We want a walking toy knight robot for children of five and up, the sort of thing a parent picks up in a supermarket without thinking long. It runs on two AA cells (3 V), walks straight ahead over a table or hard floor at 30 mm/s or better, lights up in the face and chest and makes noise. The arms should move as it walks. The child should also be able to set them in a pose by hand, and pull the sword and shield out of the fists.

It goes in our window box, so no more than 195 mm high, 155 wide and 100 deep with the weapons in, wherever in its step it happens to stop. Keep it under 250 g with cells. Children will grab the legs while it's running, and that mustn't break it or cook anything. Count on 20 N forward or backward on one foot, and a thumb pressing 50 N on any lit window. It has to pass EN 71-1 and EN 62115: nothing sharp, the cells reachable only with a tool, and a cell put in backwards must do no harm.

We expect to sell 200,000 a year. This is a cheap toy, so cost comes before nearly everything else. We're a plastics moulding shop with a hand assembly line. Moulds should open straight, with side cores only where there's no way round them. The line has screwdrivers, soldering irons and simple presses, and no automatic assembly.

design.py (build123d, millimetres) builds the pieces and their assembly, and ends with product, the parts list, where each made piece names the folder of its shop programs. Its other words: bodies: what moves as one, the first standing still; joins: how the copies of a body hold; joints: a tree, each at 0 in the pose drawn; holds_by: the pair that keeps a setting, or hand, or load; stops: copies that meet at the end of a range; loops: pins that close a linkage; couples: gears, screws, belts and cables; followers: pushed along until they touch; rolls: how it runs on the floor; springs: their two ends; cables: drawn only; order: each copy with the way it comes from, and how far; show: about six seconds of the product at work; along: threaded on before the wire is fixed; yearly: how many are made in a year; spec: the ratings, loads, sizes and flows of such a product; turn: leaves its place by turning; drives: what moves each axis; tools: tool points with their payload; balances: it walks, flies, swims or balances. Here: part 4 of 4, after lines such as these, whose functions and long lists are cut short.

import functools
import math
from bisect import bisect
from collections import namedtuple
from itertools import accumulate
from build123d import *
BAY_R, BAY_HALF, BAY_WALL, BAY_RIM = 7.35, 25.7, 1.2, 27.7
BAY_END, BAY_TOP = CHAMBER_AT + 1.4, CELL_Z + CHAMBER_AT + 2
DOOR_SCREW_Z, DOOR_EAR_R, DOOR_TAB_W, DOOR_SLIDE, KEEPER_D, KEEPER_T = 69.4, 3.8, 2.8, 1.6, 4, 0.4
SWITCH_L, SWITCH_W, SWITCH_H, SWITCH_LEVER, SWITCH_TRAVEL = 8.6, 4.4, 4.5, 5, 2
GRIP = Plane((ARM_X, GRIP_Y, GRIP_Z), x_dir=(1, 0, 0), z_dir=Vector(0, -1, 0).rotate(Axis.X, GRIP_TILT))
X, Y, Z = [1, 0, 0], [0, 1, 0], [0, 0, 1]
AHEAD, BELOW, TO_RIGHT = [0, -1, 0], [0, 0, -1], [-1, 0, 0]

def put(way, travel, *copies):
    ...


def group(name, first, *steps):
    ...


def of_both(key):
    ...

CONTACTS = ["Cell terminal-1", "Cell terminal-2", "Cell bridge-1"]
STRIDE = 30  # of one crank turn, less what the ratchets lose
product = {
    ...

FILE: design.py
    "order": [
        group("motor", ["Motor-1", "Motor shaft-1"], put(BELOW, 10, "Motor pinion-1")),
        group("clutch", "Crankshaft-1", put(TO_RIGHT, 20, "Clutch spring-1"), put(TO_RIGHT, 18, "Output gear-1"), put(TO_RIGHT, 20, "Clutch hub-1")),
        *of_both("groups"),
        group("helmet back", "Helmet back-1", put(AHEAD, 12, "Speaker-1")),
        group("head", "Helmet front-1", put(Y, 20, "Visor-1"), put(Y, 15, "Visor lamp-1"), put(Y, 12, "Left ear-1", "Right ear-1"), put(Y, 15, "@helmet back"), put(Y, 22, "Helmet screw-1")),
        group("chest plate", "Chest frame-1", put(Y, 22, "Chest lens-1")),
        group("board", "Board-1", put(AHEAD, 6, "Chest lamp-1")),
        group("front", "Torso front-1", put(AHEAD, 20, "@chest plate"), put(AHEAD, 8, "Badge-1"), put(Y, 22, "@board"), put(Y, 22, "Board screw-1", "Board screw-2")),
        group("back", "Torso back-1", put(AHEAD, 15, "Switch-1", "Switch slider-1"), put(Y, 22, *CONTACTS)),
        group("door", "Battery door-1", put(AHEAD, 6, "Retaining washer-1")),
        group("shield", "Shield frame-1", put(-GRIP.z_dir, 10, "Shield lens-1")),
        {"put": ["Left gearbox half-1"]}, put(TO_RIGHT, 12, "Gear shaft-1", "Gear shaft-2"), put(TO_RIGHT, 25, "@clutch"), put(TO_RIGHT, 18, "Third gear-1"), put(TO_RIGHT, 25, "@motor"),
        put(TO_RIGHT, 18, "Crown gear-1"), put(TO_RIGHT, 15, "Second gear-1"), put(TO_RIGHT, 16, "Right gearbox half-1"), put(X, 20, *(f"Gearbox screw-{n}" for n in (1, 2, 3))),
        put(TO_RIGHT, 42, "Hip axle-1", "Strut rod-1"),
        *of_both("fitting"),
        put(Z, 15, "@head"), put(Y, 35, "@back"), put(AHEAD, 45, "@front"), put(Y, 25, *(f"Torso screw-{n}" for n in range(1, 5))),
        put(Y, 20, "Cell-1", "Cell-2"), {"put": ["@door"], "turn": {"at": [0, BAY_RIM, BAY_TOP - DOOR_SLIDE], "axis": X, "angle": 7}, "path": [[0, 0, -2], [0, 12, 0]]},
        put(Y, 12, "Door screw-1"), put(GRIP.z_dir, 15, "Sword-1"), put(GRIP.z_dir, 15, "@shield")],
    "show": [
        {"move": {"switch": SWITCH_TRAVEL}, "light": True, "seconds": 0.4},
        {"move": {"crank": 720, "roll": 2 * STRIDE}, "seconds": 2, "steady": True},
        {"move": {"right arm pose": 100}, "seconds": 0.7},
        {"move": {"right arm pose": 0}, "seconds": 0.4},
        {"move": {"left arm pose": 25}, "seconds": 0.4},
        {"move": {"left arm pose": 0}, "seconds": 0.4},
        {"move": {"crank": 1440, "roll": 4 * STRIDE}, "seconds": 2, "steady": True}],
    "spec": {"grams": 200, "volts": 3},  # the mass is an estimate, with cells
}
